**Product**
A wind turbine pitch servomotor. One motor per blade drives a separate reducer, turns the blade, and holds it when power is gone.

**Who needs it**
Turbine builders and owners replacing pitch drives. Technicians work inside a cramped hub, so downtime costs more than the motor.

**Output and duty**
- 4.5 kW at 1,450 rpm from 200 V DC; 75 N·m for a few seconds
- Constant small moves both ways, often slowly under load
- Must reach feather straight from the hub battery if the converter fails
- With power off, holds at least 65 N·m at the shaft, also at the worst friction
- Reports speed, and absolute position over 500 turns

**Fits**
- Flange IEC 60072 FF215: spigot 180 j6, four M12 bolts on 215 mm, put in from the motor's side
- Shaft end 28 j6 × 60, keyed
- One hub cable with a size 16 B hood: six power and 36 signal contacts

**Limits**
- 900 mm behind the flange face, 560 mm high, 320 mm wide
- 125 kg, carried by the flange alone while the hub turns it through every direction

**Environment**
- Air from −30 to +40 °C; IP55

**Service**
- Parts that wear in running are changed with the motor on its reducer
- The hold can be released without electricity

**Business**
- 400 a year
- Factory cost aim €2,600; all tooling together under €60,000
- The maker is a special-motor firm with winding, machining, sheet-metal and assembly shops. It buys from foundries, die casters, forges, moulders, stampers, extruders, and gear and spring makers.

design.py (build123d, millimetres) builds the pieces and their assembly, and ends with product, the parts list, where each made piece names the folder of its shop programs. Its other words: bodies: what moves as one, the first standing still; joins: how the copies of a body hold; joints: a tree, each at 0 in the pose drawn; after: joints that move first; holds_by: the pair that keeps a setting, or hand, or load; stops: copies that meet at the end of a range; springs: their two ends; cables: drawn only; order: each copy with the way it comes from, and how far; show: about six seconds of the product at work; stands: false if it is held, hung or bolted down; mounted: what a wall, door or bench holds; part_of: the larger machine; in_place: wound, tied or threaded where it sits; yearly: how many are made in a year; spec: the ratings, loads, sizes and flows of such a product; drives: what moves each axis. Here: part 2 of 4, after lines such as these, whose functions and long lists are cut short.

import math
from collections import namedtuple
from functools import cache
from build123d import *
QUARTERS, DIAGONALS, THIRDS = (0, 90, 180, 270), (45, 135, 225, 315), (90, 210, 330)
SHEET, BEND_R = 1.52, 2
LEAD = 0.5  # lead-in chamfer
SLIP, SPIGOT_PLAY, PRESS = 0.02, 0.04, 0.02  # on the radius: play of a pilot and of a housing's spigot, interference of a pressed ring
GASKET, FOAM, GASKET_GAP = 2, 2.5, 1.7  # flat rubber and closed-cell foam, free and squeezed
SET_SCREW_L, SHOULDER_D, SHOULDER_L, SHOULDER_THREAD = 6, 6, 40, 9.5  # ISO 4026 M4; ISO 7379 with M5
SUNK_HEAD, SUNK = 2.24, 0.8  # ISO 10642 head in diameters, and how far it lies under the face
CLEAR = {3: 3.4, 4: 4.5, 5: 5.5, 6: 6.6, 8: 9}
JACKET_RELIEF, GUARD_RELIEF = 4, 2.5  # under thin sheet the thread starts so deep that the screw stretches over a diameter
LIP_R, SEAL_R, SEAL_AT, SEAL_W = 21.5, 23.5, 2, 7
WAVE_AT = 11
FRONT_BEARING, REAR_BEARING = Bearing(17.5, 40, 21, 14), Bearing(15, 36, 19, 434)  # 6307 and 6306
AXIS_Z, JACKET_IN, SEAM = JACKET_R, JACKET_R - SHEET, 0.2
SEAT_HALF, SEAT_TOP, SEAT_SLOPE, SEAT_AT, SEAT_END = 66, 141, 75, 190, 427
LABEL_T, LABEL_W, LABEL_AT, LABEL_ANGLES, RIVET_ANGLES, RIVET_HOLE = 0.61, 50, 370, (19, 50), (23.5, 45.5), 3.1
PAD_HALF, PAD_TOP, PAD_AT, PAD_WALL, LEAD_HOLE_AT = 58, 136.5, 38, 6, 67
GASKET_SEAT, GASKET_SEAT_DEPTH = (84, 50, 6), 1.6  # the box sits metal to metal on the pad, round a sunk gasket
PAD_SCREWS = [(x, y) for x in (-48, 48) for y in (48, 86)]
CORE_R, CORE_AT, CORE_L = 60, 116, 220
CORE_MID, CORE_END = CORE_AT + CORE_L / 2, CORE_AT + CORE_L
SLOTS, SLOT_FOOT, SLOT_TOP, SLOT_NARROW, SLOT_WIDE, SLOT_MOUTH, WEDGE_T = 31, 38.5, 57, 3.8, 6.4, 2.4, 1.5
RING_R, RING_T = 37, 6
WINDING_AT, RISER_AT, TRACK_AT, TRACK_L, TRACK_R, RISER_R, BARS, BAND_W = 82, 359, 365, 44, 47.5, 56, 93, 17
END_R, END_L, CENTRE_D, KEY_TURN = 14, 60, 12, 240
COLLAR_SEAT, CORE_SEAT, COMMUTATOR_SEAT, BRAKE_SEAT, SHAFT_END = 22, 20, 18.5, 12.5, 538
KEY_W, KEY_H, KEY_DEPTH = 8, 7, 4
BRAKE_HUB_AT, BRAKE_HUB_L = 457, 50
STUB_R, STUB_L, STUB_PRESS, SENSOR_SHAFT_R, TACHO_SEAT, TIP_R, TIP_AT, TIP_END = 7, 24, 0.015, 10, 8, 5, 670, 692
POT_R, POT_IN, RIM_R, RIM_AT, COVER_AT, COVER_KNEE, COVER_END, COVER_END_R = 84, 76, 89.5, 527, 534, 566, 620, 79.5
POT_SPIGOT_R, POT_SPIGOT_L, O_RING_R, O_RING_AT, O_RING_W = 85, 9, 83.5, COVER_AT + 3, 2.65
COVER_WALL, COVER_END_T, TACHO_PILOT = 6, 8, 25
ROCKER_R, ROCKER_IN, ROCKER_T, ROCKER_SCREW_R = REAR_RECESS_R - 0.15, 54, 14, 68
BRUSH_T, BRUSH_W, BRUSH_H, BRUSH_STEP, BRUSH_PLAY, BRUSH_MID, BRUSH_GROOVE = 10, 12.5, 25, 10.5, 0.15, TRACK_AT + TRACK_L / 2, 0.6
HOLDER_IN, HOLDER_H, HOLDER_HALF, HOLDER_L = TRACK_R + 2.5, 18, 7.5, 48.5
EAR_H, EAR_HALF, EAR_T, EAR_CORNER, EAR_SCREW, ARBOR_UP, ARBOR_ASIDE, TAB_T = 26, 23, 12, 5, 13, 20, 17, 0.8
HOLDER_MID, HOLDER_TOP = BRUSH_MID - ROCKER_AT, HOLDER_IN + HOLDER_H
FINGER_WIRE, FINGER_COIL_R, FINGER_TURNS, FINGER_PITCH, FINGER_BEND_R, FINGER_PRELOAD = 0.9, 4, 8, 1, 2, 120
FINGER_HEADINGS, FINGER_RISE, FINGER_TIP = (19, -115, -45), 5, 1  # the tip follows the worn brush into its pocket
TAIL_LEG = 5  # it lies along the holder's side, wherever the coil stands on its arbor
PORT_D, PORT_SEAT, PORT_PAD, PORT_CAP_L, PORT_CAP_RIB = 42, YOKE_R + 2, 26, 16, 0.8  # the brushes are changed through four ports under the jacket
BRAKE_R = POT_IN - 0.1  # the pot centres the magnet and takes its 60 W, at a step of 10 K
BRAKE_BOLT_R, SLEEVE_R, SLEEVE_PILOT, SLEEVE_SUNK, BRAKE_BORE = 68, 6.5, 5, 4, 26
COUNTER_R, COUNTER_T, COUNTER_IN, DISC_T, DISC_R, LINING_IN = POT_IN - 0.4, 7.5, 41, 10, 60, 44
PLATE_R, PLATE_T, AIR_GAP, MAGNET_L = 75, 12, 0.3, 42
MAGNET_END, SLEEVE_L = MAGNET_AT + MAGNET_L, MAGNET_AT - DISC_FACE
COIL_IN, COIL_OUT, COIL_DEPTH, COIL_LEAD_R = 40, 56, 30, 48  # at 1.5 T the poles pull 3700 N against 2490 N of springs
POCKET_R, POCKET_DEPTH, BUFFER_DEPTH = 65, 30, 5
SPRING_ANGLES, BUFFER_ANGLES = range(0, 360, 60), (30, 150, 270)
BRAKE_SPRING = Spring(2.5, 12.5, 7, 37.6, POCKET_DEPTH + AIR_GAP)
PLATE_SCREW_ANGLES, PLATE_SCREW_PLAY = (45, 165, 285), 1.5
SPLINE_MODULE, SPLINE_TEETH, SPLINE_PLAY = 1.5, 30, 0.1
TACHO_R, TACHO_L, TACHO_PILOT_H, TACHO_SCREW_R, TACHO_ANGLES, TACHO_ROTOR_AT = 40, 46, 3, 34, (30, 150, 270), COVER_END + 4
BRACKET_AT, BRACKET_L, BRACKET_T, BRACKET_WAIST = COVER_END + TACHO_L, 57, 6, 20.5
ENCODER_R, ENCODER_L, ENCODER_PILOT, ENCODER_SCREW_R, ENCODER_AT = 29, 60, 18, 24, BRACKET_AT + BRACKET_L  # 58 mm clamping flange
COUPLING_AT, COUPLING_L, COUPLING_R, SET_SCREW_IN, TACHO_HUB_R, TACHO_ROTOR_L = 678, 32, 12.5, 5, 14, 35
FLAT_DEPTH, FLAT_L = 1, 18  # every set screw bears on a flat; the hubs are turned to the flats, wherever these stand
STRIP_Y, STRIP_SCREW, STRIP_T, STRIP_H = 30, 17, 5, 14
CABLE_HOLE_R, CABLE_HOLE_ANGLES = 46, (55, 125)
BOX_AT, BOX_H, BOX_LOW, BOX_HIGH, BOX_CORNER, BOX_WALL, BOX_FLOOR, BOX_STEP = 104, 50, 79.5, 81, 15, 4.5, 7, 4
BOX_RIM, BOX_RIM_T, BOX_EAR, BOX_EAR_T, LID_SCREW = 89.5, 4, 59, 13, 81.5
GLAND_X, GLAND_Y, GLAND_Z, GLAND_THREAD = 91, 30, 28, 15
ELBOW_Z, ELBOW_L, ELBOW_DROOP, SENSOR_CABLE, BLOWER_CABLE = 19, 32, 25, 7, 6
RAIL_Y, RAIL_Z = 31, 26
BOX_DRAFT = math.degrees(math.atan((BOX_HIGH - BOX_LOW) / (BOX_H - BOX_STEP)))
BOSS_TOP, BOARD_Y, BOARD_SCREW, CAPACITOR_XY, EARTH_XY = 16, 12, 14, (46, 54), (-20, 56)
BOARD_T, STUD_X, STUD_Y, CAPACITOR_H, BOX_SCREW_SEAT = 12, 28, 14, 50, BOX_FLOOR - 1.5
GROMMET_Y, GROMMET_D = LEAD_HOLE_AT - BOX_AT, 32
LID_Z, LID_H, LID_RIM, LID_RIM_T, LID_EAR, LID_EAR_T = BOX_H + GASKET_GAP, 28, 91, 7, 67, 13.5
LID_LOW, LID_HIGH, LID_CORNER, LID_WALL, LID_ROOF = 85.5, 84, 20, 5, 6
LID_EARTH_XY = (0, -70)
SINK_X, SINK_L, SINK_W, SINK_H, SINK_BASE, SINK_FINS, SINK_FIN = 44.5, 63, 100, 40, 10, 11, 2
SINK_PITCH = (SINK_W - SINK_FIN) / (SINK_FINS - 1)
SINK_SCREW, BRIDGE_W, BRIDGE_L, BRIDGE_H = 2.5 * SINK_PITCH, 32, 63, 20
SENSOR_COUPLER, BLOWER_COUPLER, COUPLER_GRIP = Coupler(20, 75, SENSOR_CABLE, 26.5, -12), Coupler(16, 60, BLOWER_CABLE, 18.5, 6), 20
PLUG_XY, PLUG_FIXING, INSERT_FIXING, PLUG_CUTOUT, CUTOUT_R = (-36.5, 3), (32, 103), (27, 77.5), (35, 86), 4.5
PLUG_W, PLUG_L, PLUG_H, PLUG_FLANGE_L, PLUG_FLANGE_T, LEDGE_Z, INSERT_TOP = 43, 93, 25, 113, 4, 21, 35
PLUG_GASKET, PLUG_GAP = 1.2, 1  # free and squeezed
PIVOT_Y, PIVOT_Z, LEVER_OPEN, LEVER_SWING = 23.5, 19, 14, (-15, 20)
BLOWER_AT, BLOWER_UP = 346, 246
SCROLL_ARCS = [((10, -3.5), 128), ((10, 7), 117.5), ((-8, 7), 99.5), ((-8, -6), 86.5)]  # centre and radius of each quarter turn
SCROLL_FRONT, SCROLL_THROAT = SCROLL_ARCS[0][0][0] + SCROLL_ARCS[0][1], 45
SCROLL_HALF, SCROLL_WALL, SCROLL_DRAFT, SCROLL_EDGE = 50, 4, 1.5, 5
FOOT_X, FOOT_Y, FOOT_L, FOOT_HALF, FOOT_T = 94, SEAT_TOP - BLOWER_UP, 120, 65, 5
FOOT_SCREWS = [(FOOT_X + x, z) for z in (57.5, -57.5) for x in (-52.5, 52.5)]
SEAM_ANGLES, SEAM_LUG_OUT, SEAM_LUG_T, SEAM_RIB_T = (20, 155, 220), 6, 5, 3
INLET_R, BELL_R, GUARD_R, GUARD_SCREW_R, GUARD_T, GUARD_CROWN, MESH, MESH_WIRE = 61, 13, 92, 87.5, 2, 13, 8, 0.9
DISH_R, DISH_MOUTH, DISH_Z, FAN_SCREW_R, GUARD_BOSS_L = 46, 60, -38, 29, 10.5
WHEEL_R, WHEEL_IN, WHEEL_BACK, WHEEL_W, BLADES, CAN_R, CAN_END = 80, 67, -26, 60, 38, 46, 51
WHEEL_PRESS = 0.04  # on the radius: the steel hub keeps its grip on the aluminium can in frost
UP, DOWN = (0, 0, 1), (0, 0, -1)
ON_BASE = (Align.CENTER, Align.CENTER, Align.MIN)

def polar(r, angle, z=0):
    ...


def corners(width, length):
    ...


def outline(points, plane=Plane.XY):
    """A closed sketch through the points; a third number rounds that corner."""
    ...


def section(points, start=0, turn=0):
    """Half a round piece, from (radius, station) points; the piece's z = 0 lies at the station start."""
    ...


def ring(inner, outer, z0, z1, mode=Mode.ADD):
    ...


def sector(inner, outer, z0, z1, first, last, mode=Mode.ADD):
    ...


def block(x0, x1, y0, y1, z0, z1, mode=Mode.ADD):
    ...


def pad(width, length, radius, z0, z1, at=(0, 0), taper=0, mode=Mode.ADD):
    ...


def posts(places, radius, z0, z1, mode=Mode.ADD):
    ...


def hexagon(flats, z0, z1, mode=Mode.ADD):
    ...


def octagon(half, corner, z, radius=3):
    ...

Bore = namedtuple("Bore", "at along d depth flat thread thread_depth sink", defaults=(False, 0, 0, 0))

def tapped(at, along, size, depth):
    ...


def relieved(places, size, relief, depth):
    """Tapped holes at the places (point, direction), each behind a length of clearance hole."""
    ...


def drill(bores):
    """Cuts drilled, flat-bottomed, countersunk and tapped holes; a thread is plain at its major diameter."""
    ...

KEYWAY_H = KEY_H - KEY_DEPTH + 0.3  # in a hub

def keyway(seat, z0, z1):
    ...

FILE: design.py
SLOT = [(SLOT_FOOT, -SLOT_NARROW / 2), (SLOT_TOP, -SLOT_WIDE / 2), (SLOT_TOP, SLOT_WIDE / 2), (SLOT_FOOT, SLOT_NARROW / 2)]


def make_armature_core():
    with BuildPart() as core:
        with BuildSketch():
            Circle(CORE_R)
            Circle(CORE_SEAT, mode=Mode.SUBTRACT)
            with Locations((CORE_SEAT, 0)):
                Rectangle(2 * KEYWAY_H, KEY_W, mode=Mode.SUBTRACT)
            with PolarLocations(0, SLOTS):
                Polygon(*SLOT, align=None, mode=Mode.SUBTRACT)
            with PolarLocations(SLOT_TOP + WEDGE_T / 2, SLOTS):
                Rectangle(WEDGE_T, SLOT_WIDE, mode=Mode.SUBTRACT)
            with PolarLocations(CORE_R, SLOTS):
                Rectangle(4, SLOT_MOUTH, mode=Mode.SUBTRACT)
        extrude(amount=CORE_L)
    return core.part


def make_core_ring():
    with BuildPart() as part:
        ring(CORE_SEAT, RING_R, 0, RING_T)
        chamfer(part.edges().filter_by(GeomType.CIRCLE), LEAD)
        keyway(CORE_SEAT, 0, RING_T)
    return part.part


def make_armature_winding():
    front, rear = CORE_AT - 4, CORE_END + 4
    with BuildPart() as winding:
        with BuildSketch(Plane.XY.offset(front - CORE_AT)):
            with PolarLocations(0, SLOTS):
                Polygon(*SLOT, align=None)
        extrude(amount=rear - front)
        revolve(section([(SLOT_FOOT - 0.5, front), (SLOT_TOP, front), (SLOT_TOP, WINDING_AT, 9), (SLOT_FOOT - 0.5, WINDING_AT, 9)], CORE_AT, 6), Axis.Z)
        ring(SLOT_FOOT - 0.5, SLOT_TOP, rear - CORE_AT, RISER_AT - CORE_AT)
        ring(SLOT_TOP - 0.05, CORE_R, WINDING_AT - CORE_AT, RISER_AT - CORE_AT, Mode.SUBTRACT)
    return winding.part


def make_slot_wedge():  # it bears under the tooth tips and lies between the two bands
    with BuildPart() as wedge:
        Box(WEDGE_T, SLOT_WIDE, CORE_L, align=ON_BASE)
    return wedge.part


def make_glass_band():
    with BuildPart() as band:
        ring(SLOT_TOP - 0.05, CORE_R - 0.5, 0, BAND_W)
    return band.part


def make_commutator():
    with BuildPart() as commutator:
        with BuildSketch():
            Circle(TRACK_R)
            with PolarLocations(TRACK_R, BARS):
                Rectangle(2, 0.7, mode=Mode.SUBTRACT)  # undercut mica
        extrude(amount=TRACK_L)
        ring(0, RISER_R, RISER_AT - TRACK_AT, 0)
        ring(0, COMMUTATOR_SEAT, RISER_AT - TRACK_AT, TRACK_L, Mode.SUBTRACT)
        ring(COMMUTATOR_SEAT + 6, TRACK_R - 12, TRACK_L - 3, TRACK_L, Mode.SUBTRACT)
        chamfer(commutator.edges().filter_by(GeomType.CIRCLE).group_by(SortBy.RADIUS)[0], 0.3)
        keyway(COMMUTATOR_SEAT, RISER_AT - TRACK_AT, TRACK_L)
    return commutator.part


def ball_track(bearing, play, mode):
    with Locations((0, 0, bearing.width / 2)):
        Torus((bearing.bore + bearing.outer) / 2, 0.3 * (bearing.outer - bearing.bore) + play, mode=mode)


def make_inner_ring(bearing):
    with BuildPart() as part:
        ring(bearing.bore, bearing.bore + 7, 0, bearing.width)
        chamfer(part.edges().filter_by(GeomType.CIRCLE).group_by(SortBy.RADIUS)[0], 1)
        ball_track(bearing, 0.03, Mode.SUBTRACT)
    return part.part


def make_outer_ring(bearing):  # with its balls and seals
    with BuildPart() as part:
        ring(bearing.outer - 6, bearing.outer, 0, bearing.width)
        chamfer(part.edges().filter_by(GeomType.CIRCLE).group_by(SortBy.RADIUS)[-1], 1)
        ring(bearing.bore + 7.05, bearing.outer - 6, 0.8, bearing.width - 0.8)
        ball_track(bearing, 0, Mode.ADD)
    return part.part


def make_wave_spring():
    thick, steps = 0.8, 24
    rise = FRONT_BEARING.at - WAVE_AT - thick + 0.2
    with BuildPart() as spring:
        for k in range(steps):
            angle = 360 * k / steps
            height = thick / 2 + rise * (1 - math.cos(math.radians(3 * angle))) / 2
            with BuildSketch(Plane(polar(FRONT_BEARING.outer - 3.2, angle, height), polar(1, angle), polar(1, angle + 90))):
                Rectangle(5, thick)
        loft(ruled=True)
    return spring.part


def make_lip_seal():  # DIN 3760 A 35 x 47 x 7
    r = FRONT_BEARING.bore
    with BuildPart() as seal:
        revolve(section([(r + 0.6, 0), (SEAL_R, 0), (SEAL_R, SEAL_W - LEAD), (SEAL_R - LEAD, SEAL_W), (SEAL_R - 1.5, SEAL_W), (SEAL_R - 1.5, 1.5), (r + 2.2, 1.5),
                         (r + 2.2, 5.5), (r + 0.8, 5.5), (r, 4.5), (r, 4)]), Axis.Z)
    return seal.part


# ---------------------------------------------------------------- brush gear

EAR_SCREWS = [polar(HOLDER_IN + HOLDER_H / 2, a) + polar(side * EAR_SCREW, a + 90) for a in DIAGONALS for side in (1, -1)]
ROCKER_HOLES = [*[tapped(p, UP, 4, 9) for p in EAR_SCREWS],  # blind, for these screws are live
                *[tapped(polar(ROCKER_SCREW_R, a, ROCKER_T), DOWN, 5, ROCKER_T + 2) for a in (0, 180)]]


def make_brush_rocker():
    with BuildPart() as rocker:
        ring(ROCKER_IN, ROCKER_R, 0, ROCKER_T)
        drill(ROCKER_HOLES)
    return rocker.part


EAR_HOLES = [*[Bore((HOLDER_H / 2, side * EAR_SCREW, 0), DOWN, CLEAR[4], EAR_T + 1) for side in (1, -1)],
             tapped((ARBOR_UP, ARBOR_ASIDE, 0), DOWN, 5, EAR_T + 2)]
TERMINAL_HOLE = tapped((HOLDER_H, 0, HOLDER_MID), (-1, 0, 0), 4, 11)
BRUSH_POCKET = (BRUSH_T + BRUSH_PLAY, BRUSH_W + BRUSH_PLAY)


def make_brush_holder():
    with BuildPart() as holder:
        block(0, HOLDER_H, -HOLDER_HALF, HOLDER_HALF, -HOLDER_L, 0)
        pad(EAR_H, 2 * EAR_HALF, EAR_CORNER, -EAR_T, 0, (EAR_H / 2, 0))
        with BuildSketch(Plane.YZ):
            with Locations((0, HOLDER_MID - BRUSH_STEP), (0, HOLDER_MID + BRUSH_STEP)):
                Rectangle(*BRUSH_POCKET)
        extrude(amount=HOLDER_H, mode=Mode.SUBTRACT)
        drill([*EAR_HOLES, TERMINAL_HOLE])
    return holder.part


def make_pigtail_tab():
    with BuildPart() as tab:
        block(-4, 4, -12, 4, 0, TAB_T)
        block(-8, 8, -12, -12 + TAB_T, 0, 12)
        block(-1.7, 1.7, -13, -11, 4, 12, Mode.SUBTRACT)
        ring(0, CLEAR[4] / 2, 0, TAB_T, Mode.SUBTRACT)
    return tab.part


def make_brush():
    top = TRACK_R + BRUSH_H
    with BuildPart() as brush:
        block(TRACK_R - 1, top, -BRUSH_T / 2, BRUSH_T / 2, -BRUSH_W / 2, BRUSH_W / 2)
        sector(TRACK_R / 2, TRACK_R, -BRUSH_W, BRUSH_W, -45, 45, Mode.SUBTRACT)
        block(top - BRUSH_GROOVE, top, -BRUSH_T, BRUSH_T, -BRUSH_GROOVE, BRUSH_GROOVE, Mode.SUBTRACT)  # for the spring's finger
    return brush.part


# The spring lies about its arbor: the tail's leg leans on the holder's side, and the finger rises, turns down and ends in a foot on the brush
FINGER_UP, FINGER_DOWN, FINGER_OUT = (polar(1, a) for a in FINGER_HEADINGS)
FINGER_ROOT, FINGER_COIL_L = polar(FINGER_COIL_R, FINGER_HEADINGS[0] - 90), FINGER_TURNS * FINGER_PITCH
FINGER_TAIL = (FINGER_ROOT.Y + ARBOR_ASIDE - HOLDER_HALF - FINGER_WIRE / 2) / FINGER_UP.Y
FINGER_KNEE = FINGER_ROOT + FINGER_UP * FINGER_RISE + polar(FINGER_BEND_R, FINGER_HEADINGS[0] - 90)
FINGER_FOOT = TRACK_R + BRUSH_H - BRUSH_GROOVE - HOLDER_IN - ARBOR_UP + FINGER_WIRE / 2 + FINGER_BEND_R
FINGER_REACH = (FINGER_FOOT - FINGER_KNEE.X + 2 * FINGER_BEND_R * FINGER_DOWN.Y) / FINGER_DOWN.X


def make_brush_spring():
    skin, tail_root = FINGER_WIRE / 2 + 0.03, FINGER_ROOT - (0, 0, FINGER_COIL_L)
    with BuildLine() as tail:
        arm = Line(tail_root, tail_root - FINGER_UP * (FINGER_TAIL - FINGER_BEND_R))
        heel = TangentArc(arm @ 1, arm @ 1 + (Vector(UP) - FINGER_UP) * FINGER_BEND_R, tangent=-FINGER_UP)
        Line(heel @ 1, heel @ 1 + Vector(UP) * TAIL_LEG)
    with BuildLine() as finger:
        rise = Line(FINGER_ROOT, FINGER_ROOT + FINGER_UP * FINGER_RISE)
        knee = JernArc(rise @ 1, FINGER_UP, FINGER_BEND_R, FINGER_HEADINGS[1] - FINGER_HEADINGS[0])
        reach = Line(knee @ 1, knee @ 1 + FINGER_DOWN * FINGER_REACH)
        foot = JernArc(reach @ 1, FINGER_DOWN, FINGER_BEND_R, FINGER_HEADINGS[2] - FINGER_HEADINGS[1])
        Line(foot @ 1, foot @ 1 + FINGER_OUT * FINGER_TIP)
    with BuildPart() as spring:
        ring(FINGER_COIL_R - skin, FINGER_COIL_R + skin, -FINGER_COIL_L - skin, skin)
        with BuildSketch(Plane(tail_root, z_dir=-FINGER_UP)):
            Circle(FINGER_WIRE / 2)
        sweep(path=tail.wire())
        with BuildSketch(Plane(FINGER_ROOT, z_dir=FINGER_UP)):
            Circle(FINGER_WIRE / 2)
        sweep(path=finger.wire())
    return spring.part


# ---------------------------------------------------------------- brake

def spline(root, tip, backlash):
    """Involute teeth of 20 degrees between two radii."""
    pitch_r = SPLINE_MODULE * SPLINE_TEETH / 2
    base = pitch_r * math.cos(math.radians(20))

    def half_angle(r):
        involute = [math.tan(t) - t for t in (math.acos(base / pitch_r), math.acos(base / r))]
        return math.degrees((math.pi * SPLINE_MODULE / 2 - backlash) / (2 * pitch_r) + involute[0] - involute[1])

    radii, step = (base + 0.2, pitch_r, tip), 360 / SPLINE_TEETH
    foot = half_angle(base) + 0.4
    with BuildSketch() as sketch:
        with BuildLine():
            for a in (k * step for k in range(SPLINE_TEETH)):
                for side in (-1, 1):
                    flank = [polar(r, a + side * half_angle(r)) for r in radii]
                    Line(polar(root, a + side * foot), flank[0])
                    ThreePointArc(*flank)
                ThreePointArc(*[polar(tip, a + side * half_angle(tip)) for side in (-1, 0, 1)])
                ThreePointArc(*[polar(root, a + t) for t in (foot, step / 2, step - foot)])
        make_face()
    return sketch.sketch


SPLINE_TIP, SPLINE_ROOT = SPLINE_MODULE * (SPLINE_TEETH / 2 + 1), SPLINE_MODULE * (SPLINE_TEETH / 2 - 1.25)


def make_brake_hub():
    with BuildPart() as hub:
        extrude(spline(SPLINE_ROOT, SPLINE_TIP, SPLINE_PLAY), BRAKE_HUB_L, UP)
        ring(0, BRAKE_SEAT, 0, BRAKE_HUB_L, Mode.SUBTRACT)
        chamfer(hub.edges().filter_by(lambda e: e.is_closed), LEAD)
        keyway(BRAKE_SEAT, 0, BRAKE_HUB_L)
    return hub.part


def make_friction_disc():
    with BuildPart() as disc:
        ring(LINING_IN, DISC_R, 0, DISC_T)
        ring(0, LINING_IN, 1, DISC_T - 1)
        extrude(spline(SPLINE_ROOT + 0.4, SPLINE_TIP + 0.3, -SPLINE_PLAY), DISC_T, UP, mode=Mode.SUBTRACT)
    return disc.part


COUNTER_HOLES = [Bore(polar(BRAKE_BOLT_R, a, COUNTER_T + 0.5), DOWN, 2 * SLEEVE_PILOT, COUNTER_T + 3) for a in THIRDS]
PLATE_HOLES = [tapped(polar(POCKET_R, a, PLATE_T + 0.5), DOWN, 5, PLATE_T + 3) for a in PLATE_SCREW_ANGLES]


def make_counterplate():
    with BuildPart() as plate:
        ring(COUNTER_IN, COUNTER_R, 0, COUNTER_T)
        for side in (1, -1):  # room for the rocker's screws
            pad(2 * (POT_IN - DISC_R - 0.2), 26, 4, 0, COUNTER_T, (side * POT_IN, 0), mode=Mode.SUBTRACT)
        drill(COUNTER_HOLES)
    return plate.part


def make_pressure_plate():
    with BuildPart() as plate:
        with BuildSketch():
            Circle(PLATE_R)
            Circle(BRAKE_BORE, mode=Mode.SUBTRACT)
            with PolarLocations(PLATE_R, 3, THIRDS[0]):  # notches that slide on the sleeves
                SlotCenterToCenter(2 * (PLATE_R - BRAKE_BOLT_R), 2 * SLEEVE_R + 0.6, mode=Mode.SUBTRACT)
        extrude(amount=PLATE_T)
        drill(PLATE_HOLES)
    return plate.part


MAGNET_FRONT_HOLES = [*[Bore(polar(POCKET_R, a), UP, BRAKE_SPRING.outer + 1, POCKET_DEPTH, True) for a in SPRING_ANGLES],
                      *[Bore(polar(POCKET_R, a), UP, 8, BUFFER_DEPTH, True) for a in BUFFER_ANGLES]]
MAGNET_BACK_HOLES = [*[Bore(polar(BRAKE_BOLT_R, a, MAGNET_L), DOWN, CLEAR[6], MAGNET_L + 0.5) for a in THIRDS],
                     Bore((COIL_LEAD_R, 0, MAGNET_L), DOWN, CLEAR[6], MAGNET_L - COIL_DEPTH + 1),
                     *[Bore(polar(POCKET_R, a, MAGNET_L), DOWN, CLEAR[6], MAGNET_L + 0.5) for a in PLATE_SCREW_ANGLES],
                     *[Bore(polar(POCKET_R, a, MAGNET_L), DOWN, 11, MAGNET_L + AIR_GAP - SHOULDER_L + PLATE_SCREW_PLAY, True) for a in PLATE_SCREW_ANGLES]]


def make_brake_magnet():
    with BuildPart() as magnet:
        ring(BRAKE_BORE, BRAKE_R, 0, MAGNET_L)
        chamfer(magnet.edges().filter_by(GeomType.CIRCLE), LEAD)
        ring(COIL_IN, COIL_OUT, 0, COIL_DEPTH, Mode.SUBTRACT)
        drill(MAGNET_FRONT_HOLES + MAGNET_BACK_HOLES)
    return magnet.part


def make_brake_coil():
    with BuildPart() as coil:
        ring(COIL_IN + 0.1, COIL_OUT - 0.1, 1, COIL_DEPTH)
    return coil.part


# A sleeve sets the air gap; its pilot is pressed through the counterplate and stands in the pot's floor as a hollow dowel
SLEEVE_END = -COUNTER_T - SLEEVE_SUNK
SLEEVE_OUTSIDE = [(SLEEVE_PILOT - LEAD, SLEEVE_END), (SLEEVE_PILOT + PRESS / 2, SLEEVE_END + LEAD), (SLEEVE_PILOT + PRESS / 2, 0), (SLEEVE_R, 0),
                  (SLEEVE_R, SLEEVE_L - LEAD), (SLEEVE_R - LEAD, SLEEVE_L)]


def make_brake_sleeve():
    with BuildPart() as sleeve:
        revolve(section([(CLEAR[6] / 2, SLEEVE_END), *SLEEVE_OUTSIDE, (CLEAR[6] / 2, SLEEVE_L)]), Axis.Z)
    return sleeve.part


def make_brake_spring():
    with BuildPart() as spring:
        ring(BRAKE_SPRING.outer / 2 - BRAKE_SPRING.wire, BRAKE_SPRING.outer / 2, 0, BRAKE_SPRING.fitted)
    return spring.part


def make_brake_buffer():
    with BuildPart() as buffer:
        ring(0, 3.7, -AIR_GAP, BUFFER_DEPTH)
    return buffer.part


# ---------------------------------------------------------------- sensors

TACHO_SET_HOLES = [Bore(Vector(TACHO_HUB_R, 0, TACHO_ROTOR_L - SET_SCREW_IN), (-1, 0, 0), 4, TACHO_HUB_R - TACHO_SEAT + 1, True)]
COUPLING_SET_HOLES = [Bore(Vector(COUPLING_R, 0, z), (-1, 0, 0), 4, COUPLING_R - TIP_R + 1, True) for z in (SET_SCREW_IN, COUPLING_L - SET_SCREW_IN)]


TACHO_SPIGOT = [(TACHO_PILOT - SLIP - LEAD, -TACHO_PILOT_H), (TACHO_PILOT - SLIP, LEAD - TACHO_PILOT_H), (TACHO_PILOT - SLIP, 0),
                (TACHO_R - LEAD, 0), (TACHO_R, LEAD)]


def make_tacho_stator():  # with a spigot in front and a register of the same size behind
    floor = TACHO_L - TACHO_PILOT_H - LEAD
    with BuildPart() as stator:
        revolve(section([(22.5, -TACHO_PILOT_H), *TACHO_SPIGOT, (TACHO_R, TACHO_L - LEAD), (TACHO_R - LEAD, TACHO_L), (TACHO_PILOT, TACHO_L),
                         (TACHO_PILOT, floor), (9, floor), (9, floor - 2), (22.5, floor - 2)]), Axis.Z)
        posts([polar(TACHO_SCREW_R, a) for a in TACHO_ANGLES], CLEAR[4] / 2, 0, TACHO_L, Mode.SUBTRACT)
    return stator.part


def make_tacho_rotor():
    with BuildPart() as rotor:
        revolve(section([(TACHO_SEAT, LEAD), (TACHO_SEAT + LEAD, 0), (22.2, 0), (22.2, 25), (TACHO_HUB_R, 25), (TACHO_HUB_R, TACHO_ROTOR_L),
                         (TACHO_SEAT, TACHO_ROTOR_L)], turn=90), Axis.Z)
        drill(TACHO_SET_HOLES)
    return rotor.part


BRACKET_HEAD = BRACKET_L - BRACKET_T
BRACKET_BORE = [(ENCODER_PILOT + LEAD, BRACKET_L), (ENCODER_PILOT, BRACKET_L - LEAD), (ENCODER_PILOT, -TACHO_PILOT_H)]
BRACKET_HOLES = [*[Bore(polar(TACHO_SCREW_R, a), UP, CLEAR[4], BRACKET_T + 1) for a in TACHO_ANGLES],
                 *[Bore(polar(ENCODER_SCREW_R, a, -TACHO_PILOT_H), UP, 6.5, TACHO_PILOT_H + BRACKET_T + 1) for a in THIRDS],  # for the driver
                 *[Bore(polar(ENCODER_SCREW_R, a, BRACKET_L), DOWN, CLEAR[3], BRACKET_T + 1) for a in THIRDS],
                 *[tapped((side * STRIP_SCREW, STRIP_Y, 0), UP, 3, BRACKET_T + 1) for side in (1, -1)],
                 Bore(polar(BRACKET_WAIST, KEY_TURN, COUPLING_AT + COUPLING_L - SET_SCREW_IN - BRACKET_AT), polar(-1, KEY_TURN), 12, 5)]  # for the key


def make_encoder_bracket():  # a spool whose spigot and bore are turned in one chucking
    with BuildPart() as bracket:
        revolve(section([*TACHO_SPIGOT, (TACHO_R, BRACKET_T), (BRACKET_WAIST, BRACKET_T), (BRACKET_WAIST, BRACKET_HEAD), (ENCODER_R, BRACKET_HEAD),
                         (ENCODER_R, BRACKET_L), *BRACKET_BORE]), Axis.Z)
        drill(BRACKET_HOLES)
    return bracket.part


def make_sensor_terminals():
    with BuildPart() as strip:
        pad(2 * STRIP_SCREW + 7, 14, 2, 0, STRIP_T)
        block(-13, 13, -7, 7, STRIP_T, STRIP_H)
        posts([(3.8 * (k - 2.5), y) for k in range(6) for y in (-3, 3)], 1.4, STRIP_H - 4, STRIP_H, Mode.SUBTRACT)
        posts([(-STRIP_SCREW, 0), (STRIP_SCREW, 0)], CLEAR[3] / 2, 0, STRIP_T, Mode.SUBTRACT)
    return strip.part


def make_encoder():
    with BuildPart() as encoder:
        revolve(section([(TIP_R + 0.03, -10), (ENCODER_PILOT - LEAD, -10), (ENCODER_PILOT - SLIP, LEAD - 10), (ENCODER_PILOT - SLIP, 0), (ENCODER_R, 0),
                         (ENCODER_R, ENCODER_L, 3), (0, ENCODER_L), (0, 15.1), (TIP_R + 2.1, 15.1), (TIP_R + 2.1, 9.9), (TIP_R + 0.03, 9.9)]), Axis.Z)
        block(-7, 7, ENCODER_R - 2, CABLE_HOLE_R + 3, ENCODER_L - 28, ENCODER_L - 10)  # angled M12 plug
        posts([polar(ENCODER_SCREW_R, a) for a in THIRDS], 1.5, 0, 7, Mode.SUBTRACT)
    return encoder.part


def make_encoder_shaft():
    with BuildPart() as shaft:
        ring(0, TIP_R, -30, 10)
        ring(0, TIP_R + 2, 10, 15)
        block(TIP_R - FLAT_DEPTH, TIP_R, -TIP_R, TIP_R, -30, FLAT_L - 30, Mode.SUBTRACT)
    return shaft.part


def make_coupling():
    with BuildPart() as coupling:
        ring(TIP_R, COUPLING_R, 0, COUPLING_L)
        for z in (10, 13.5, 17, 20.5):  # bellows
            ring(COUPLING_R - 3, COUPLING_R, z, z + 1.5, Mode.SUBTRACT)
        drill(COUPLING_SET_HOLES)
    return coupling.part


# ---------------------------------------------------------------- terminal box

LID_SCREWS = corners(2 * LID_SCREW, 2 * LID_SCREW)
BOX_SCREWS = [(x, y - BOX_AT) for x, y in PAD_SCREWS]
BOARD_SCREWS = [(side * BOARD_SCREW, BOARD_Y) for side in (1, -1)]
BOX_BOSSES = [*BOARD_SCREWS, CAPACITOR_XY, EARTH_XY]
LEFT_WALL = Pos(-BOX_LOW, 0, BOX_STEP) * Rot(0, -90 - BOX_DRAFT, 0) * Pos(RAIL_Z - BOX_STEP, 0, 0)  # z points out of the wall, x up it
BOX_EAR_HOLES = [tapped((x, y, BOX_H), DOWN, 5, BOX_EAR_T + 2) for x, y in LID_SCREWS]
BOX_SPOT_FACES = [Bore((x, y, BOX_FLOOR), DOWN, 13, BOX_FLOOR - BOX_SCREW_SEAT, True) for x, y in BOX_SCREWS]
GLAND_SPOT_FACES = [Bore((GLAND_X + 3, side * GLAND_Y, GLAND_Z), (-1, 0, 0), 29, 3, True) for side in (1, -1)]
BOX_HOLES = [*[Bore((x, y, 0), UP, CLEAR[6], BOX_FLOOR + 1) for x, y in BOX_SCREWS], Bore((0, GROMMET_Y, 0), UP, GROMMET_D, BOX_FLOOR + 1),
             *[tapped((x, y, BOSS_TOP), DOWN, 5, 10.5) for x, y in (*BOARD_SCREWS, EARTH_XY)], tapped((*CAPACITOR_XY, BOSS_TOP), DOWN, 8, 9),
             *[tapped((GLAND_X, side * GLAND_Y, GLAND_Z), (-1, 0, 0), 20, 19) for side in (1, -1)],
             *[Bore((LEFT_WALL * Pos(0, side * RAIL_Y, 0.5)).position, -Plane(LEFT_WALL).z_dir, CLEAR[5], BOX_WALL + 2) for side in (1, -1)]]


def rim_with_ears(half, z, rim, ear, ear_start):
    """A drafted plate that starts at z and is thicker at its four corners."""
    with BuildPart() as plate:
        pad(2 * half, 2 * half, half - LID_SCREW + 1, z, z + ear, taper=2)
        for plane in (Plane.XZ, Plane.YZ):
            extrude(outline([(-ear_start, z + rim), (ear_start, z + rim), (ear_start + 1, z + ear), (-ear_start - 1, z + ear)], plane), half + 1,
                    both=True, mode=Mode.SUBTRACT)
    return plate.part


def box_body():
    with BuildPart() as box:
        loft([octagon(BOX_LOW, BOX_CORNER, BOX_STEP, 6), octagon(BOX_HIGH, BOX_CORNER, BOX_H, 6)])
        loft([octagon(BOX_LOW - 3, BOX_CORNER, 0, 6), octagon(BOX_LOW - 2, BOX_CORNER, BOX_STEP, 6)])
        add(rim_with_ears(BOX_RIM, BOX_H, -BOX_RIM_T, -BOX_EAR_T, BOX_EAR))
        pad(24, 2 * GLAND_Y + 38, 3, BOX_H, GLAND_Z - 17, (GLAND_X - 9, 0), taper=2)  # gland boss
        loft([octagon(BOX_LOW - BOX_WALL + 0.1, BOX_CORNER - 2, BOX_FLOOR, 6), octagon(BOX_HIGH - BOX_WALL, BOX_CORNER - 2, BOX_H, 6)], mode=Mode.SUBTRACT)
        fillet(box.faces().filter_by(Plane.XY).filter_by_position(Axis.Z, BOX_FLOOR - 0.1, BOX_FLOOR + 0.1).edges(), 3)
        with Locations(*[(x, y, BOX_FLOOR) for x, y in BOX_BOSSES]):
            Cone(9, 8, BOSS_TOP - BOX_FLOOR, align=ON_BASE)
    return box.part


def make_terminal_box():
    with BuildPart() as box:
        add(box_body())
        drill(BOX_EAR_HOLES + BOX_SPOT_FACES + GLAND_SPOT_FACES + BOX_HOLES)
    return box.part


PLUG_SCREWS = [(PLUG_XY[0] + x, PLUG_XY[1] + y) for x, y in corners(*PLUG_FIXING)]
LID_EAR_HOLES = [Bore((x, y, 0), UP, CLEAR[5], LID_EAR_T + 0.5) for x, y in LID_SCREWS]
LID_HOLES = [*[Bore((SINK_X, side * SINK_SCREW, LID_H), DOWN, CLEAR[5], LID_ROOF + 1) for side in (1, -1)],
             Bore((*LID_EARTH_XY, LID_H), DOWN, CLEAR[4], LID_ROOF + 1), *[tapped((x, y, LID_H), DOWN, 4, LID_ROOF + 2) for x, y in PLUG_SCREWS]]


def lid_body():
    ceiling = LID_H - LID_ROOF
    with BuildPart() as lid:
        loft([octagon(LID_LOW, LID_CORNER, 0), octagon(LID_HIGH, LID_CORNER, LID_H)])
        fillet(lid.edges().group_by(Axis.Z)[-1], 1.5)
        add(rim_with_ears(LID_RIM, 0, LID_RIM_T, LID_EAR_T, LID_EAR))
        loft([octagon(LID_LOW - LID_WALL, LID_CORNER - 2, 0, 6), octagon(LID_HIGH - LID_WALL, LID_CORNER - 2, ceiling, 6)], mode=Mode.SUBTRACT)
        fillet(lid.faces().filter_by(Plane.XY).filter_by_position(Axis.Z, ceiling - 0.1, ceiling + 0.1).edges(), 3)
    return lid.part


def make_box_lid():
    with BuildPart() as lid:
        add(lid_body())
        pad(*PLUG_CUTOUT, CUTOUT_R, 0, LID_H, PLUG_XY, mode=Mode.SUBTRACT)
        drill(LID_EAR_HOLES + LID_HOLES)
    return lid.part

def make_lid_gasket():
    with BuildPart() as gasket:
        pad(2 * BOX_RIM, 2 * BOX_RIM, BOX_RIM - LID_SCREW + 1, 0, GASKET)
        extrude(octagon(LID_LOW - LID_WALL, LID_CORNER - 2, 0, 6), GASKET, UP, mode=Mode.SUBTRACT)
        posts(LID_SCREWS, CLEAR[5] / 2, 0, GASKET, Mode.SUBTRACT)
    return gasket.part


def make_box_gasket():
    width, length, corner = GASKET_SEAT
    with BuildPart() as gasket:
        pad(width - 1, length - 1, corner - 0.5, 0, GASKET)
        pad(width - 12, length - 12, corner / 2, 0, GASKET, mode=Mode.SUBTRACT)
    return gasket.part


def make_grommet(bore, hole, wall):
    a, b, lip = bore / 2, hole / 2, 1 + hole / 25
    with BuildPart() as grommet:
        revolve(section([(a, -2), (b + 0.3, -2), (b + lip, -0.6), (b + lip, 0), (b, 0), (b, wall), (b + lip, wall), (b + lip, wall + 2, 1), (a, wall + 2)]), Axis.Z)
    return grommet.part


SINK_HOLES = [tapped((0, side * SINK_SCREW, 0), UP, 5, SINK_BASE + 2) for side in (1, -1)]


def sink_profile():
    with BuildSketch(Plane.YZ) as sketch:
        Rectangle(SINK_W, SINK_H, align=(Align.CENTER, Align.MIN))
        with Locations((0, SINK_H)), GridLocations(SINK_PITCH, 0, SINK_FINS - 1, 1):
            RectangleRounded(SINK_PITCH - SINK_FIN, 2 * (SINK_H - SINK_BASE), 1, mode=Mode.SUBTRACT)
        fillet(sketch.vertices().group_by(Axis.Y)[-1] + sketch.vertices().group_by(Axis.Y)[0], 0.5)
    return sketch.sketch


def make_heat_sink():
    with BuildPart() as sink:
        extrude(sink_profile(), SINK_L / 2, both=True)
        drill(SINK_HOLES)
    return sink.part


BRIDGE_TABS = corners(18, 22)


def make_diode_bridge():
    with BuildPart() as bridge:
        pad(BRIDGE_W, BRIDGE_L, 4, 0, 4)
        pad(BRIDGE_W, 37, 2, 4, BRIDGE_H - 4)
        posts(BRIDGE_TABS, 4, BRIDGE_H - 4, BRIDGE_H)
        posts([(0, -SINK_SCREW), (0, SINK_SCREW)], CLEAR[5] / 2, 0, 4, Mode.SUBTRACT)
    return bridge.part


STUDS = dict(zip(("A1", "D1", "F1", "F2", "B2", "D2"), [(x * STUD_X, y * STUD_Y) for x in (-1, 0, 1) for y in (-1, 1)]))


def make_terminal_board():  # six M6 studs
    with BuildPart() as board:
        pad(82, 50, 4, 0, BOARD_T)
        posts(STUDS.values(), 6.5, BOARD_T, BOARD_T + 4)
        posts(STUDS.values(), 3, BOARD_T, BOARD_T + 12)
        posts([(-BOARD_SCREW, 0), (BOARD_SCREW, 0)], CLEAR[5] / 2, 0, BOARD_T, Mode.SUBTRACT)
    return board.part


def make_terminal_rail():
    with BuildPart() as rail:
        block(-7.5, 7.5, -RAIL_Y - 8, RAIL_Y + 8, 0, 1.5)
        block(-12, 12, -21, 21, 1.5, 18)
        with Locations((0, 0, 18)), GridLocations(0, 4.2, 1, 10):
            Box(16, 3.4, 4, align=ON_BASE)
        posts([(0, -RAIL_Y), (0, RAIL_Y)], CLEAR[5] / 2, 0, 1.5, Mode.SUBTRACT)
    return rail.part


def make_capacitor():
    with BuildPart() as capacitor:
        revolve(section([(0, -7), (4, -7), (4, 0), (15, 0, 2), (15, CAPACITOR_H, 2), (0, CAPACITOR_H)]), Axis.Z)
    return capacitor.part


def make_gland():  # M20 x 1.5, long thread
    with BuildPart() as gland:
        hexagon(22, 8, 29)
        revolve(section([(0, 8), (12.3, 8), (12.3, 29, 6.5), (0, 29)]), Axis.Z, mode=Mode.INTERSECT)
        ring(0, 10, -GLAND_THREAD, 0)
        hexagon(24, 0, 4)
        ring(0, 9, 4, 8)
        revolve(section([(0, -GLAND_THREAD), (BLOWER_CABLE / 2, -GLAND_THREAD), (BLOWER_CABLE / 2, 21), (5.5, 29), (0, 29)]), Axis.Z, mode=Mode.SUBTRACT)
    return gland.part


ELBOW = Plane((0, 0, ELBOW_Z), z_dir=polar(1, 90 - ELBOW_DROOP)).location


def make_elbow_gland():  # M20 x 1.5, long thread; the cable leaves rearward and down
    with BuildPart() as outlet:
        ring(0, 8.5, 0, ELBOW_L)
        hexagon(18, ELBOW_L - 14, ELBOW_L - 2)
    with BuildPart() as gland:
        revolve(section([(0, -GLAND_THREAD), (10, -GLAND_THREAD), (10, 0), (10.5, 0), (10.5, ELBOW_Z + 11, 9), (0, ELBOW_Z + 11)], turn=270), Axis.Z)
        hexagon(24, 0, 6)
        add(ELBOW * outlet.part)
        ring(0, 7, -GLAND_THREAD, ELBOW_Z + 5, Mode.SUBTRACT)
        with Locations(ELBOW):
            Cylinder(6, ELBOW_L - 12, align=ON_BASE, mode=Mode.SUBTRACT)
            Cylinder(SENSOR_CABLE / 2, ELBOW_L, align=ON_BASE, mode=Mode.SUBTRACT)
    return gland.part


def make_coupler(coupler):  # plug and socket, mated
    r, length = coupler.d / 2, coupler.length
    half = [(0, COUPLER_GRIP), (coupler.cable / 2, COUPLER_GRIP), (coupler.cable / 2, 0), (r - 4, 0), (r - 2, 2), (r - 2, 12), (r - 1, 12), (r - 1, length / 2 - 8), (r, length / 2 - 7)]
    with BuildPart() as pair:
        revolve(section([*half, *[(x, length - z) for x, z in half[::-1]]]), Axis.Z)
    return pair.part


def make_connector_base():
    with BuildPart() as base:
        pad(PLUG_W, PLUG_FLANGE_L, 5, 0, PLUG_FLANGE_T)
        pad(PLUG_W, PLUG_L, 5, 0, PLUG_H)
        pad(*PLUG_CUTOUT, 1.5, 0, PLUG_H, mode=Mode.SUBTRACT)
        with Locations(*[(x, y, LEDGE_Z - 10) for x, y in corners(*INSERT_FIXING)]):
            Box(9, 9, 10, align=ON_BASE)
        for side in (1, -1):
            with Locations(*[Plane((side * PLUG_W / 2, y, PIVOT_Z), z_dir=(side, 0, 0)) for y in (-PIVOT_Y, PIVOT_Y)]):
                Cylinder(3, 5.2, align=ON_BASE)
                with Locations((0, 0, 5.2)):
                    Cone(4, 3, 1.2, align=ON_BASE)
        posts(corners(*INSERT_FIXING), 1.5, LEDGE_Z - 10, LEDGE_Z, Mode.SUBTRACT)
        posts(corners(*PLUG_FIXING), CLEAR[4] / 2, 0, PLUG_FLANGE_T, Mode.SUBTRACT)
    return base.part


def make_connector_seal():
    with BuildPart() as seal:
        pad(PLUG_W, PLUG_L, 5, 0, 4.5)
        fillet(seal.edges().group_by(Axis.Z)[-1], 1.5)
        pad(PLUG_CUTOUT[0] + 1, PLUG_CUTOUT[1], 2, 0, 4.5, mode=Mode.SUBTRACT)
    return seal.part


def make_connector_gasket():
    with BuildPart() as gasket:
        pad(PLUG_W, PLUG_FLANGE_L, 5, 0, PLUG_GASKET)
        pad(*PLUG_CUTOUT, 1.5, 0, PLUG_GASKET, mode=Mode.SUBTRACT)
        posts(corners(*PLUG_FIXING), CLEAR[4] / 2, 0, PLUG_GASKET, Mode.SUBTRACT)
    return gasket.part


POWER_PINS = [(x, y) for y in (-9, 0, 9) for x in (-6, 6)]


def make_connector_insert():
    with BuildPart() as insert:
        pad(34, 68, 1.5, 0, INSERT_TOP)
        pad(17, 80, 1.5, 0, INSERT_TOP)
        pad(34, 84, 1.5, LEDGE_Z, LEDGE_Z + 3)
        pad(30, 64, 1, LEDGE_Z, INSERT_TOP, mode=Mode.SUBTRACT)
        pad(13, 76, 1, LEDGE_Z, INSERT_TOP, mode=Mode.SUBTRACT)
        posts(POWER_PINS, 2, LEDGE_Z, INSERT_TOP - 1)
        posts([(4.6 * (i - 2.5), side * (18 + 5 * k)) for side in (1, -1) for i in range(6) for k in range(3)], 0.8, LEDGE_Z, INSERT_TOP - 3)
        posts(corners(*INSERT_FIXING), CLEAR[3] / 2, LEDGE_Z, LEDGE_Z + 3, Mode.SUBTRACT)
    return insert.part


def make_locking_lever():
    """Built about its pivot, with y toward the grip."""
    cheek = [(-7, -7, 6), (23, -8, 4), (32, 2, 2), (37, 2), (37, 8), (31, 8, 2), (18, 24, 5), (10, 29, 2.5), (4, 23, 2), (12, 15, 4), (9, 7, 3), (-7, 7, 6)]
    inner, thick, reach = PLUG_W / 2 + 0.3, 4.7, 32.6
    with BuildPart() as lever:
        extrude(outline(cheek, Plane.YZ), PLUG_W, both=True)
        pad(2 * (inner + thick), 2 * reach + 6, 7, -10, 32, mode=Mode.INTERSECT)
        pad(2 * inner, 2 * reach, 3, -10, 32, mode=Mode.SUBTRACT)
        extrude(outline([(34, 7.5), (37, 7.5, 1), (46, -1, 1), (44, -3, 1), (36, 3.5), (34, 3.5)], Plane.YZ), 16, both=True)
        extrude(outline([(38.5, 5.4), (44, 0.2), (45, 1.2), (39.5, 6.4)], Plane.YZ), 12, both=True, mode=Mode.SUBTRACT)  # sunk panel on the grip
        Cylinder(3.05, 2 * PLUG_W, rotation=(0, 90, 0), mode=Mode.SUBTRACT)
    return lever.part


# ---------------------------------------------------------------- blower

def scroll_outline(inset, z, bottom=FOOT_Y):
    """The spiral and its outlet, drawn in from the seam's outside by inset."""
    (x, y), radius = SCROLL_ARCS[-1]
    front, throat = SCROLL_FRONT - inset, SCROLL_THROAT + inset
    last_turn = math.degrees(math.asin((throat - x) / (radius - inset)))
    with BuildSketch(Plane.XY.offset(z)) as sketch:
        with BuildLine():
            arcs = [CenterArc(centre, r - inset, start, turn) for (centre, r), start, turn in zip(SCROLL_ARCS, QUARTERS, (90, 90, 90, last_turn))]
            Polyline(arcs[-1] @ 1, (throat, bottom), (front, bottom), arcs[0] @ 0)
        make_face()
        fillet(sketch.vertices().sort_by_distance(arcs[-1] @ 1)[0], 2.5 + inset)
    return sketch.sketch


def scroll_solid(side, wall):
    with BuildPart() as solid:
        extrude(scroll_outline(wall, 0, FOOT_Y - 20), SCROLL_HALF - wall, UP, taper=SCROLL_DRAFT)
        fillet(solid.edges().group_by(Axis.Z)[-1], 3 if wall else SCROLL_EDGE)
        if side < 0:
            mirror(about=Plane.XY, mode=Mode.REPLACE)
    return solid.part


SEAM_ARCS = [SCROLL_ARCS[a // 90] for a in SEAM_ANGLES]
SEAM_LUGS = [Vector(centre) + polar(r + SEAM_LUG_OUT, a) for (centre, r), a in zip(SEAM_ARCS, SEAM_ANGLES)]


def scroll_half(side):
    with BuildPart() as half:
        add(scroll_solid(side, 0))
        block(0, 2 * FOOT_X, FOOT_Y - 30, FOOT_Y, -FOOT_HALF, FOOT_HALF, Mode.SUBTRACT)
        block(FOOT_X - FOOT_L / 2, FOOT_X + FOOT_L / 2, FOOT_Y, FOOT_Y + FOOT_T, 0, side * FOOT_HALF)
        for (centre, r), a, lug in zip(SEAM_ARCS, SEAM_ANGLES, SEAM_LUGS):  # a rib runs out along the seam on each side of a lug
            foot = polar(r - 0.5, 23)
            extrude(outline([(r / 2, 0), (foot.X, -foot.Y), (r + SEAM_LUG_OUT + 5, 0, 6), (foot.X, foot.Y)], Plane((*centre, 0), polar(1, a), UP)),
                    SEAM_RIB_T, (0, 0, side))
            with Locations(Plane(lug, z_dir=(0, 0, side))):
                Cone(5.8, 5.3, SEAM_LUG_T, align=ON_BASE)
        add(scroll_solid(side, SCROLL_WALL), mode=Mode.SUBTRACT)
    return half.part


def foot_holes(side):
    return [Bore((x, FOOT_Y, z), (0, 1, 0), CLEAR[6], FOOT_T + 1) for x, z in FOOT_SCREWS if z * side > 0]


GUARD_HOLES = relieved([(polar(GUARD_SCREW_R, a, SCROLL_HALF), DOWN) for a in QUARTERS], 4, GUARD_RELIEF, GUARD_BOSS_L - GUARD_RELIEF + 2)
FAN_HOLES = [Bore(polar(FAN_SCREW_R, a, DISH_Z), UP, CLEAR[4], SCROLL_WALL + 1) for a in DIAGONALS]
INLET_HALF_HOLES = [*foot_holes(1), *[Bore(lug, UP, CLEAR[4], SEAM_LUG_T + 1) for lug in SEAM_LUGS]]
MOTOR_HALF_HOLES = [*foot_holes(-1), *[Bore(lug, DOWN, CLEAR[4], SEAM_LUG_T + 1) for lug in SEAM_LUGS],
                    Bore((0, 0, DISH_Z), UP, 24, SCROLL_WALL + 1)]


def inlet_half_body():
    top, lip = SCROLL_HALF, SCROLL_HALF - BELL_R - 1
    with BuildPart() as half:
        add(scroll_half(1))
        ring(0, WHEEL_R, lip, top, Mode.SUBTRACT)
        revolve(section([(INLET_R, lip), (INLET_R + 0.5, top, BELL_R), (WHEEL_R + 1, top), (WHEEL_R + 1, top - SCROLL_WALL),
                         (INLET_R + SCROLL_WALL + 0.5, top - SCROLL_WALL, BELL_R - SCROLL_WALL), (INLET_R + SCROLL_WALL, lip)]), Axis.Z)
        with Locations(*[polar(GUARD_SCREW_R, a, top - GUARD_BOSS_L) for a in QUARTERS]):  # bosses for the guard's screws
            Cone(3.8, 4.2, GUARD_BOSS_L - SCROLL_WALL + 1, align=ON_BASE)
    return half.part


def make_scroll_inlet_half():
    with BuildPart() as half:
        add(inlet_half_body())
        drill(GUARD_HOLES + INLET_HALF_HOLES)
    return half.part


def motor_half_body():
    back = -SCROLL_HALF
    with BuildPart() as half:
        add(scroll_half(-1))
        revolve(section([(0, back), (DISH_MOUTH + 2, back), (DISH_MOUTH + 2, back + SCROLL_WALL), (DISH_R + 2, DISH_Z + SCROLL_WALL, 6),
                         (0, DISH_Z + SCROLL_WALL)]), Axis.Z)
        revolve(section([(0, back), (DISH_MOUTH, back), (DISH_R, DISH_Z, 4), (0, DISH_Z)]), Axis.Z, mode=Mode.SUBTRACT)
    return half.part


def make_scroll_motor_half():
    with BuildPart() as half:
        add(motor_half_body())
        drill(FAN_HOLES + MOTOR_HALF_HOLES)
    return half.part


def make_inlet_guard():
    edge, under, over = GUARD_SCREW_R - 5, 0.6, 0.6 + MESH_WIRE
    count = 2 * math.ceil(edge / MESH)
    with BuildPart() as guard:
        with BuildSketch(Plane.XZ):
            with BuildLine():
                for z in (under, over):
                    TangentArc((0, GUARD_CROWN + z), (edge, z), tangent=(1, 0))
                Line((0, GUARD_CROWN + under), (0, GUARD_CROWN + over))
                Polyline((edge, under), (edge, 0), (GUARD_R, 0), (GUARD_R, GUARD_T - LEAD), (GUARD_R - LEAD, GUARD_T), (edge, GUARD_T), (edge, over))
            make_face()
        revolve(axis=Axis.Z)
        posts([polar(GUARD_SCREW_R, a) for a in QUARTERS], CLEAR[4] / 2, 0, GUARD_T, Mode.SUBTRACT)
        with BuildSketch():
            with GridLocations(MESH, MESH, count, count):
                Rectangle(MESH - MESH_WIRE, MESH - MESH_WIRE)
            Circle(edge - 0.5, mode=Mode.INTERSECT)
        extrude(amount=2 * GUARD_CROWN, clean=False, mode=Mode.SUBTRACT)
    return guard.part


FAN_BASE = DISH_Z + SCROLL_WALL


def make_blower_stator():
    with BuildPart() as stator:
        revolve(section([(0, DISH_Z), (11.5, DISH_Z), (11.5, FAN_BASE), (38, FAN_BASE), (38, WHEEL_BACK - 1), (20, WHEEL_BACK - 1), (20, -18), (34, -18),
                         (34, 30), (12, 30), (12, 39.9), (4.03, 39.9), (4.03, -15.9), (6.1, -15.9), (6.1, -20.1), (0, -20.1)]), Axis.Z)
        posts([polar(FAN_SCREW_R, a) for a in DIAGONALS], 2, FAN_BASE, WHEEL_BACK - 1, Mode.SUBTRACT)
    return stator.part


def make_blower_rotor():
    with BuildPart() as rotor:
        revolve(section([(34.4, WHEEL_BACK), (CAN_R - LEAD, WHEEL_BACK), (CAN_R, WHEEL_BACK + LEAD), (CAN_R, 34, 6), (38, CAN_END, 3), (0, CAN_END), (0, -20), (6, -20), (6, -16), (4, -16),
                         (4, 40), (34.4, 40)], turn=10), Axis.Z)
        posts([polar(20, a) for a in range(0, 360, 45)], 3, CAN_END - 6, CAN_END, Mode.SUBTRACT)
        ring(4, 8, CAN_END - 2, CAN_END, Mode.SUBTRACT)
    return rotor.part


def make_blower_wheel():
    """Forward-curved blades between a back plate and a front ring."""
    with BuildSketch() as blade:
        with BuildLine():
            face = ThreePointArc((WHEEL_IN + 0.5, 0), (WHEEL_IN + 7, 1), (WHEEL_R - 0.7, -5))
            back = ThreePointArc((WHEEL_IN + 0.5, 0.8), (WHEEL_IN + 7, 1.8), (WHEEL_R - 0.4, -4))
            Line(face @ 0, back @ 0)
            Line(face @ 1, back @ 1)
        make_face()
    with BuildPart() as wheel:
        with BuildSketch():
            with PolarLocations(0, BLADES):
                add(blade.sketch)
        extrude(amount=WHEEL_W, dir=UP)
        ring(CAN_R, WHEEL_R, 0, 1)
        ring(CAN_R - WHEEL_PRESS, CAN_R + 1, 0, 25)
        ring(WHEEL_IN + 5, WHEEL_R, WHEEL_W - 1, WHEEL_W)
    return wheel.part


TIE_MOUNT_T = 4


def make_tie_mount():
    with BuildPart() as mount:
        extrude(outline([(-7, 0), (23, 0), (21, 9.5, 2), (11, 10.5, 2), (7, TIE_MOUNT_T), (-7, TIE_MOUNT_T)], Plane.YZ), 7, both=True)
        pad(14, 30, 4, 0, 12, (0, 8), mode=Mode.INTERSECT)
        block(-2.5, 2.5, 8, 24, 5, 7, Mode.SUBTRACT)
        ring(0, CLEAR[6] / 2, 0, TIE_MOUNT_T, Mode.SUBTRACT)
    return mount.part


def make_coupler_clip():
    with BuildPart() as clip:
        pad(18.5, 29, 1, 0, TIE_MOUNT_T, (2.25, 7.5))
        with BuildSketch(Plane.XZ.offset(-12)):
            jaws = [((c.x, c.z), c.d / 2 - 1) for c in (SENSOR_COUPLER, BLOWER_COUPLER)]
            for centre, r in jaws:
                with Locations(centre):
                    Circle(r + 2.5)
            for centre, r in jaws:
                with Locations(centre):
                    Circle(r, mode=Mode.SUBTRACT)
                    Rectangle(r + 3, 1.5 * r, align=(Align.MIN, Align.CENTER), mode=Mode.SUBTRACT)
        extrude(amount=-10)
        ring(0, CLEAR[6] / 2, 0, TIE_MOUNT_T, Mode.SUBTRACT)
    return clip.part


# ---------------------------------------------------------------- standard fasteners

def shank(d, length):
    return [(0, -length), (0.4 * d, -length), (d / 2, 0.1 * d - length), (d / 2, 0)]


def make_cap_screw(d, length):  # ISO 4762
    head, key = {3: (5.5, 2.5), 4: (7, 3), 5: (8.5, 4), 6: (10, 5), 8: (13, 6)}[d]
    with BuildPart() as screw:
        revolve(section([*shank(d, length), (head / 2, 0), (head / 2, 0.9 * d), (head / 2 - 0.1 * d, d), (0, d)]), Axis.Z)
        hexagon(key, 0.45 * d, d, Mode.SUBTRACT)
    return screw.part


def make_sunk_screw(d, length):  # ISO 10642
    head, key = SUNK_HEAD * d, {4: 2.5, 6: 4, 8: 5}[d]
    with BuildPart() as screw:
        revolve(section([*shank(d, length)[:-1], (d / 2, (d - head) / 2), (head / 2, 0), (0, 0)]), Axis.Z)
        hexagon(key, -0.38 * d, 0, Mode.SUBTRACT)
    return screw.part


def make_button_screw(d, length):  # ISO 7380
    head, key = {4: (7.6, 2.5)}[d]
    with BuildPart() as screw:
        revolve(section([*shank(d, length), (head / 2, 0), (head / 2, 0.55 * d, 0.47 * d), (0, 0.55 * d)]), Axis.Z)
        hexagon(key, 0.2 * d, d, Mode.SUBTRACT)
    return screw.part


def make_pan_screw(d, length):  # ISO 7045
    head, high = {3: (5.6, 2.4), 4: (8, 3.1)}[d]
    with BuildPart() as screw:
        revolve(section([*shank(d, length), (head / 2, 0), (head / 2, high, high / 2), (0, high)]), Axis.Z)
        with Locations((0, 0, 0.4 * high)):
            Box(d, d / 4, high, align=ON_BASE, mode=Mode.SUBTRACT)
            Box(d / 4, d, high, align=ON_BASE, mode=Mode.SUBTRACT)
    return screw.part


def make_set_screw():  # ISO 4026 M4 x 6
    with BuildPart() as screw:
        revolve(section([*shank(4, SET_SCREW_L), (0, 0)]), Axis.Z)
        hexagon(2, -2, 0, Mode.SUBTRACT)
    return screw.part


def make_shoulder_screw():  # ISO 7379
    tip = [(r, z - SHOULDER_L) for r, z in shank(5, SHOULDER_THREAD)]
    with BuildPart() as screw:
        revolve(section([*tip, (SHOULDER_D / 2, -SHOULDER_L), (SHOULDER_D / 2, 0), (5, 0), (5, 4), (4.5, 4.5), (0, 4.5)]), Axis.Z)
        hexagon(3, 2, 4.5, Mode.SUBTRACT)
    return screw.part


def make_o_ring():
    with BuildPart() as seal:
        Torus(O_RING_R + 1, 1)
    return seal.part


def make_hex_bolt(d, length):  # ISO 4017
    flats, high = {8: (13, 5.3)}[d]
    with BuildPart() as bolt:
        revolve(section([*shank(d, length), (0, 0)]), Axis.Z)
        hexagon(flats, 0, high)
    return bolt.part


def make_nut(d):  # ISO 4032
    flats, high = {4: (7, 3.2), 5: (8, 4.7), 6: (10, 5.2)}[d]
    with BuildPart() as nut:
        hexagon(flats, 0, high)
        ring(0, d / 2, 0, high, Mode.SUBTRACT)
    return nut.part


WASHER_T, THICK_WASHER = {4: 1, 5: 1, 6: 1.6}, 2


def make_washer(d, outer, thick=None):
    with BuildPart() as washer:
        ring({4: 4.5, 5: 5.3, 6: 6.4}[d] / 2, outer / 2, 0, thick or WASHER_T[d])
    return washer.part


def make_clinch_nut():
    with BuildPart() as nut:
        revolve(section([(3, -0.9), (4.35, -0.9), (4.35, 0), (5.5, 0), (5.5, 4), (3, 4)]), Axis.Z)
    return nut.part


def make_rivet():  # ISO 15977 blind rivet, as set
    grip = LABEL_T + SHEET + 0.02
    with BuildPart() as rivet:
        revolve(section([(0.8, 1), (2, 0.9), (3.2, 0.3), (3.2, 0), (1.5, 0), (1.5, -grip), (2.2, -grip), (2.2, -grip - 1.5), (0.8, -grip - 2.5)]), Axis.Z)
    return rivet.part


# ---------------------------------------------------------------- places

def station(y, turn=0):
    """On the motor's axis: z rearward, y up."""
    return Plane((0, y, AXIS_Z), (-1, 0, 0), (0, 1, 0)).location * Rot(0, 0, turn)


def on_rotor(y):
    return station(y, KEY_TURN)


def circle(y, r, angles):
    return [station(y) * Pos(polar(r, a)) for a in angles]


def radial(y, r, angle):
    """At radius r: z points outward, x forward."""
    return station(y, angle) * Pos(r, 0, 0) * Rot(0, 90, 0)


def copies(piece, places):
    return [place * piece for place in places]


FLIP = Rot(180, 0, 0)
SQUEEZE = (GASKET - GASKET_GAP) / 2
BOX = Pos(0, BOX_AT, AXIS_Z + PAD_TOP)
LID = BOX * Pos(0, 0, LID_Z)
BOARD = BOX * Pos(0, BOARD_Y, BOSS_TOP)
RAIL = BOX * LEFT_WALL * Pos(0, 0, -BOX_WALL) * FLIP
BRIDGE = LID * Pos(SINK_X, 0, LID_H - LID_ROOF) * FLIP
CONNECTOR = LID * Pos(*PLUG_XY, LID_H + PLUG_GAP)
PIVOTS = [CONNECTOR * Pos(0, side * PIVOT_Y, PIVOT_Z) for side in (-1, 1)]
GLANDS = [BOX * Pos(GLAND_X, side * GLAND_Y, GLAND_Z) * Rot(0, 90, 0) for side in (-1, 1)]
BLOWER = Plane((0, BLOWER_AT, AXIS_Z + BLOWER_UP), (0, -1, 0), (-1, 0, 0)).location
FEET = [Pos(-z, BLOWER_AT - x, AXIS_Z + SEAT_TOP) for x, z in FOOT_SCREWS]
STRIP = station(BRACKET_AT + BRACKET_T) * Pos(0, STRIP_Y, 0)
BRUSHES = [(BRUSH_MID + side * BRUSH_STEP, a) for a in DIAGONALS for side in (-1, 1)]
PORTS = [radial(BRUSH_MID, PORT_SEAT, a) for a in DIAGONALS]
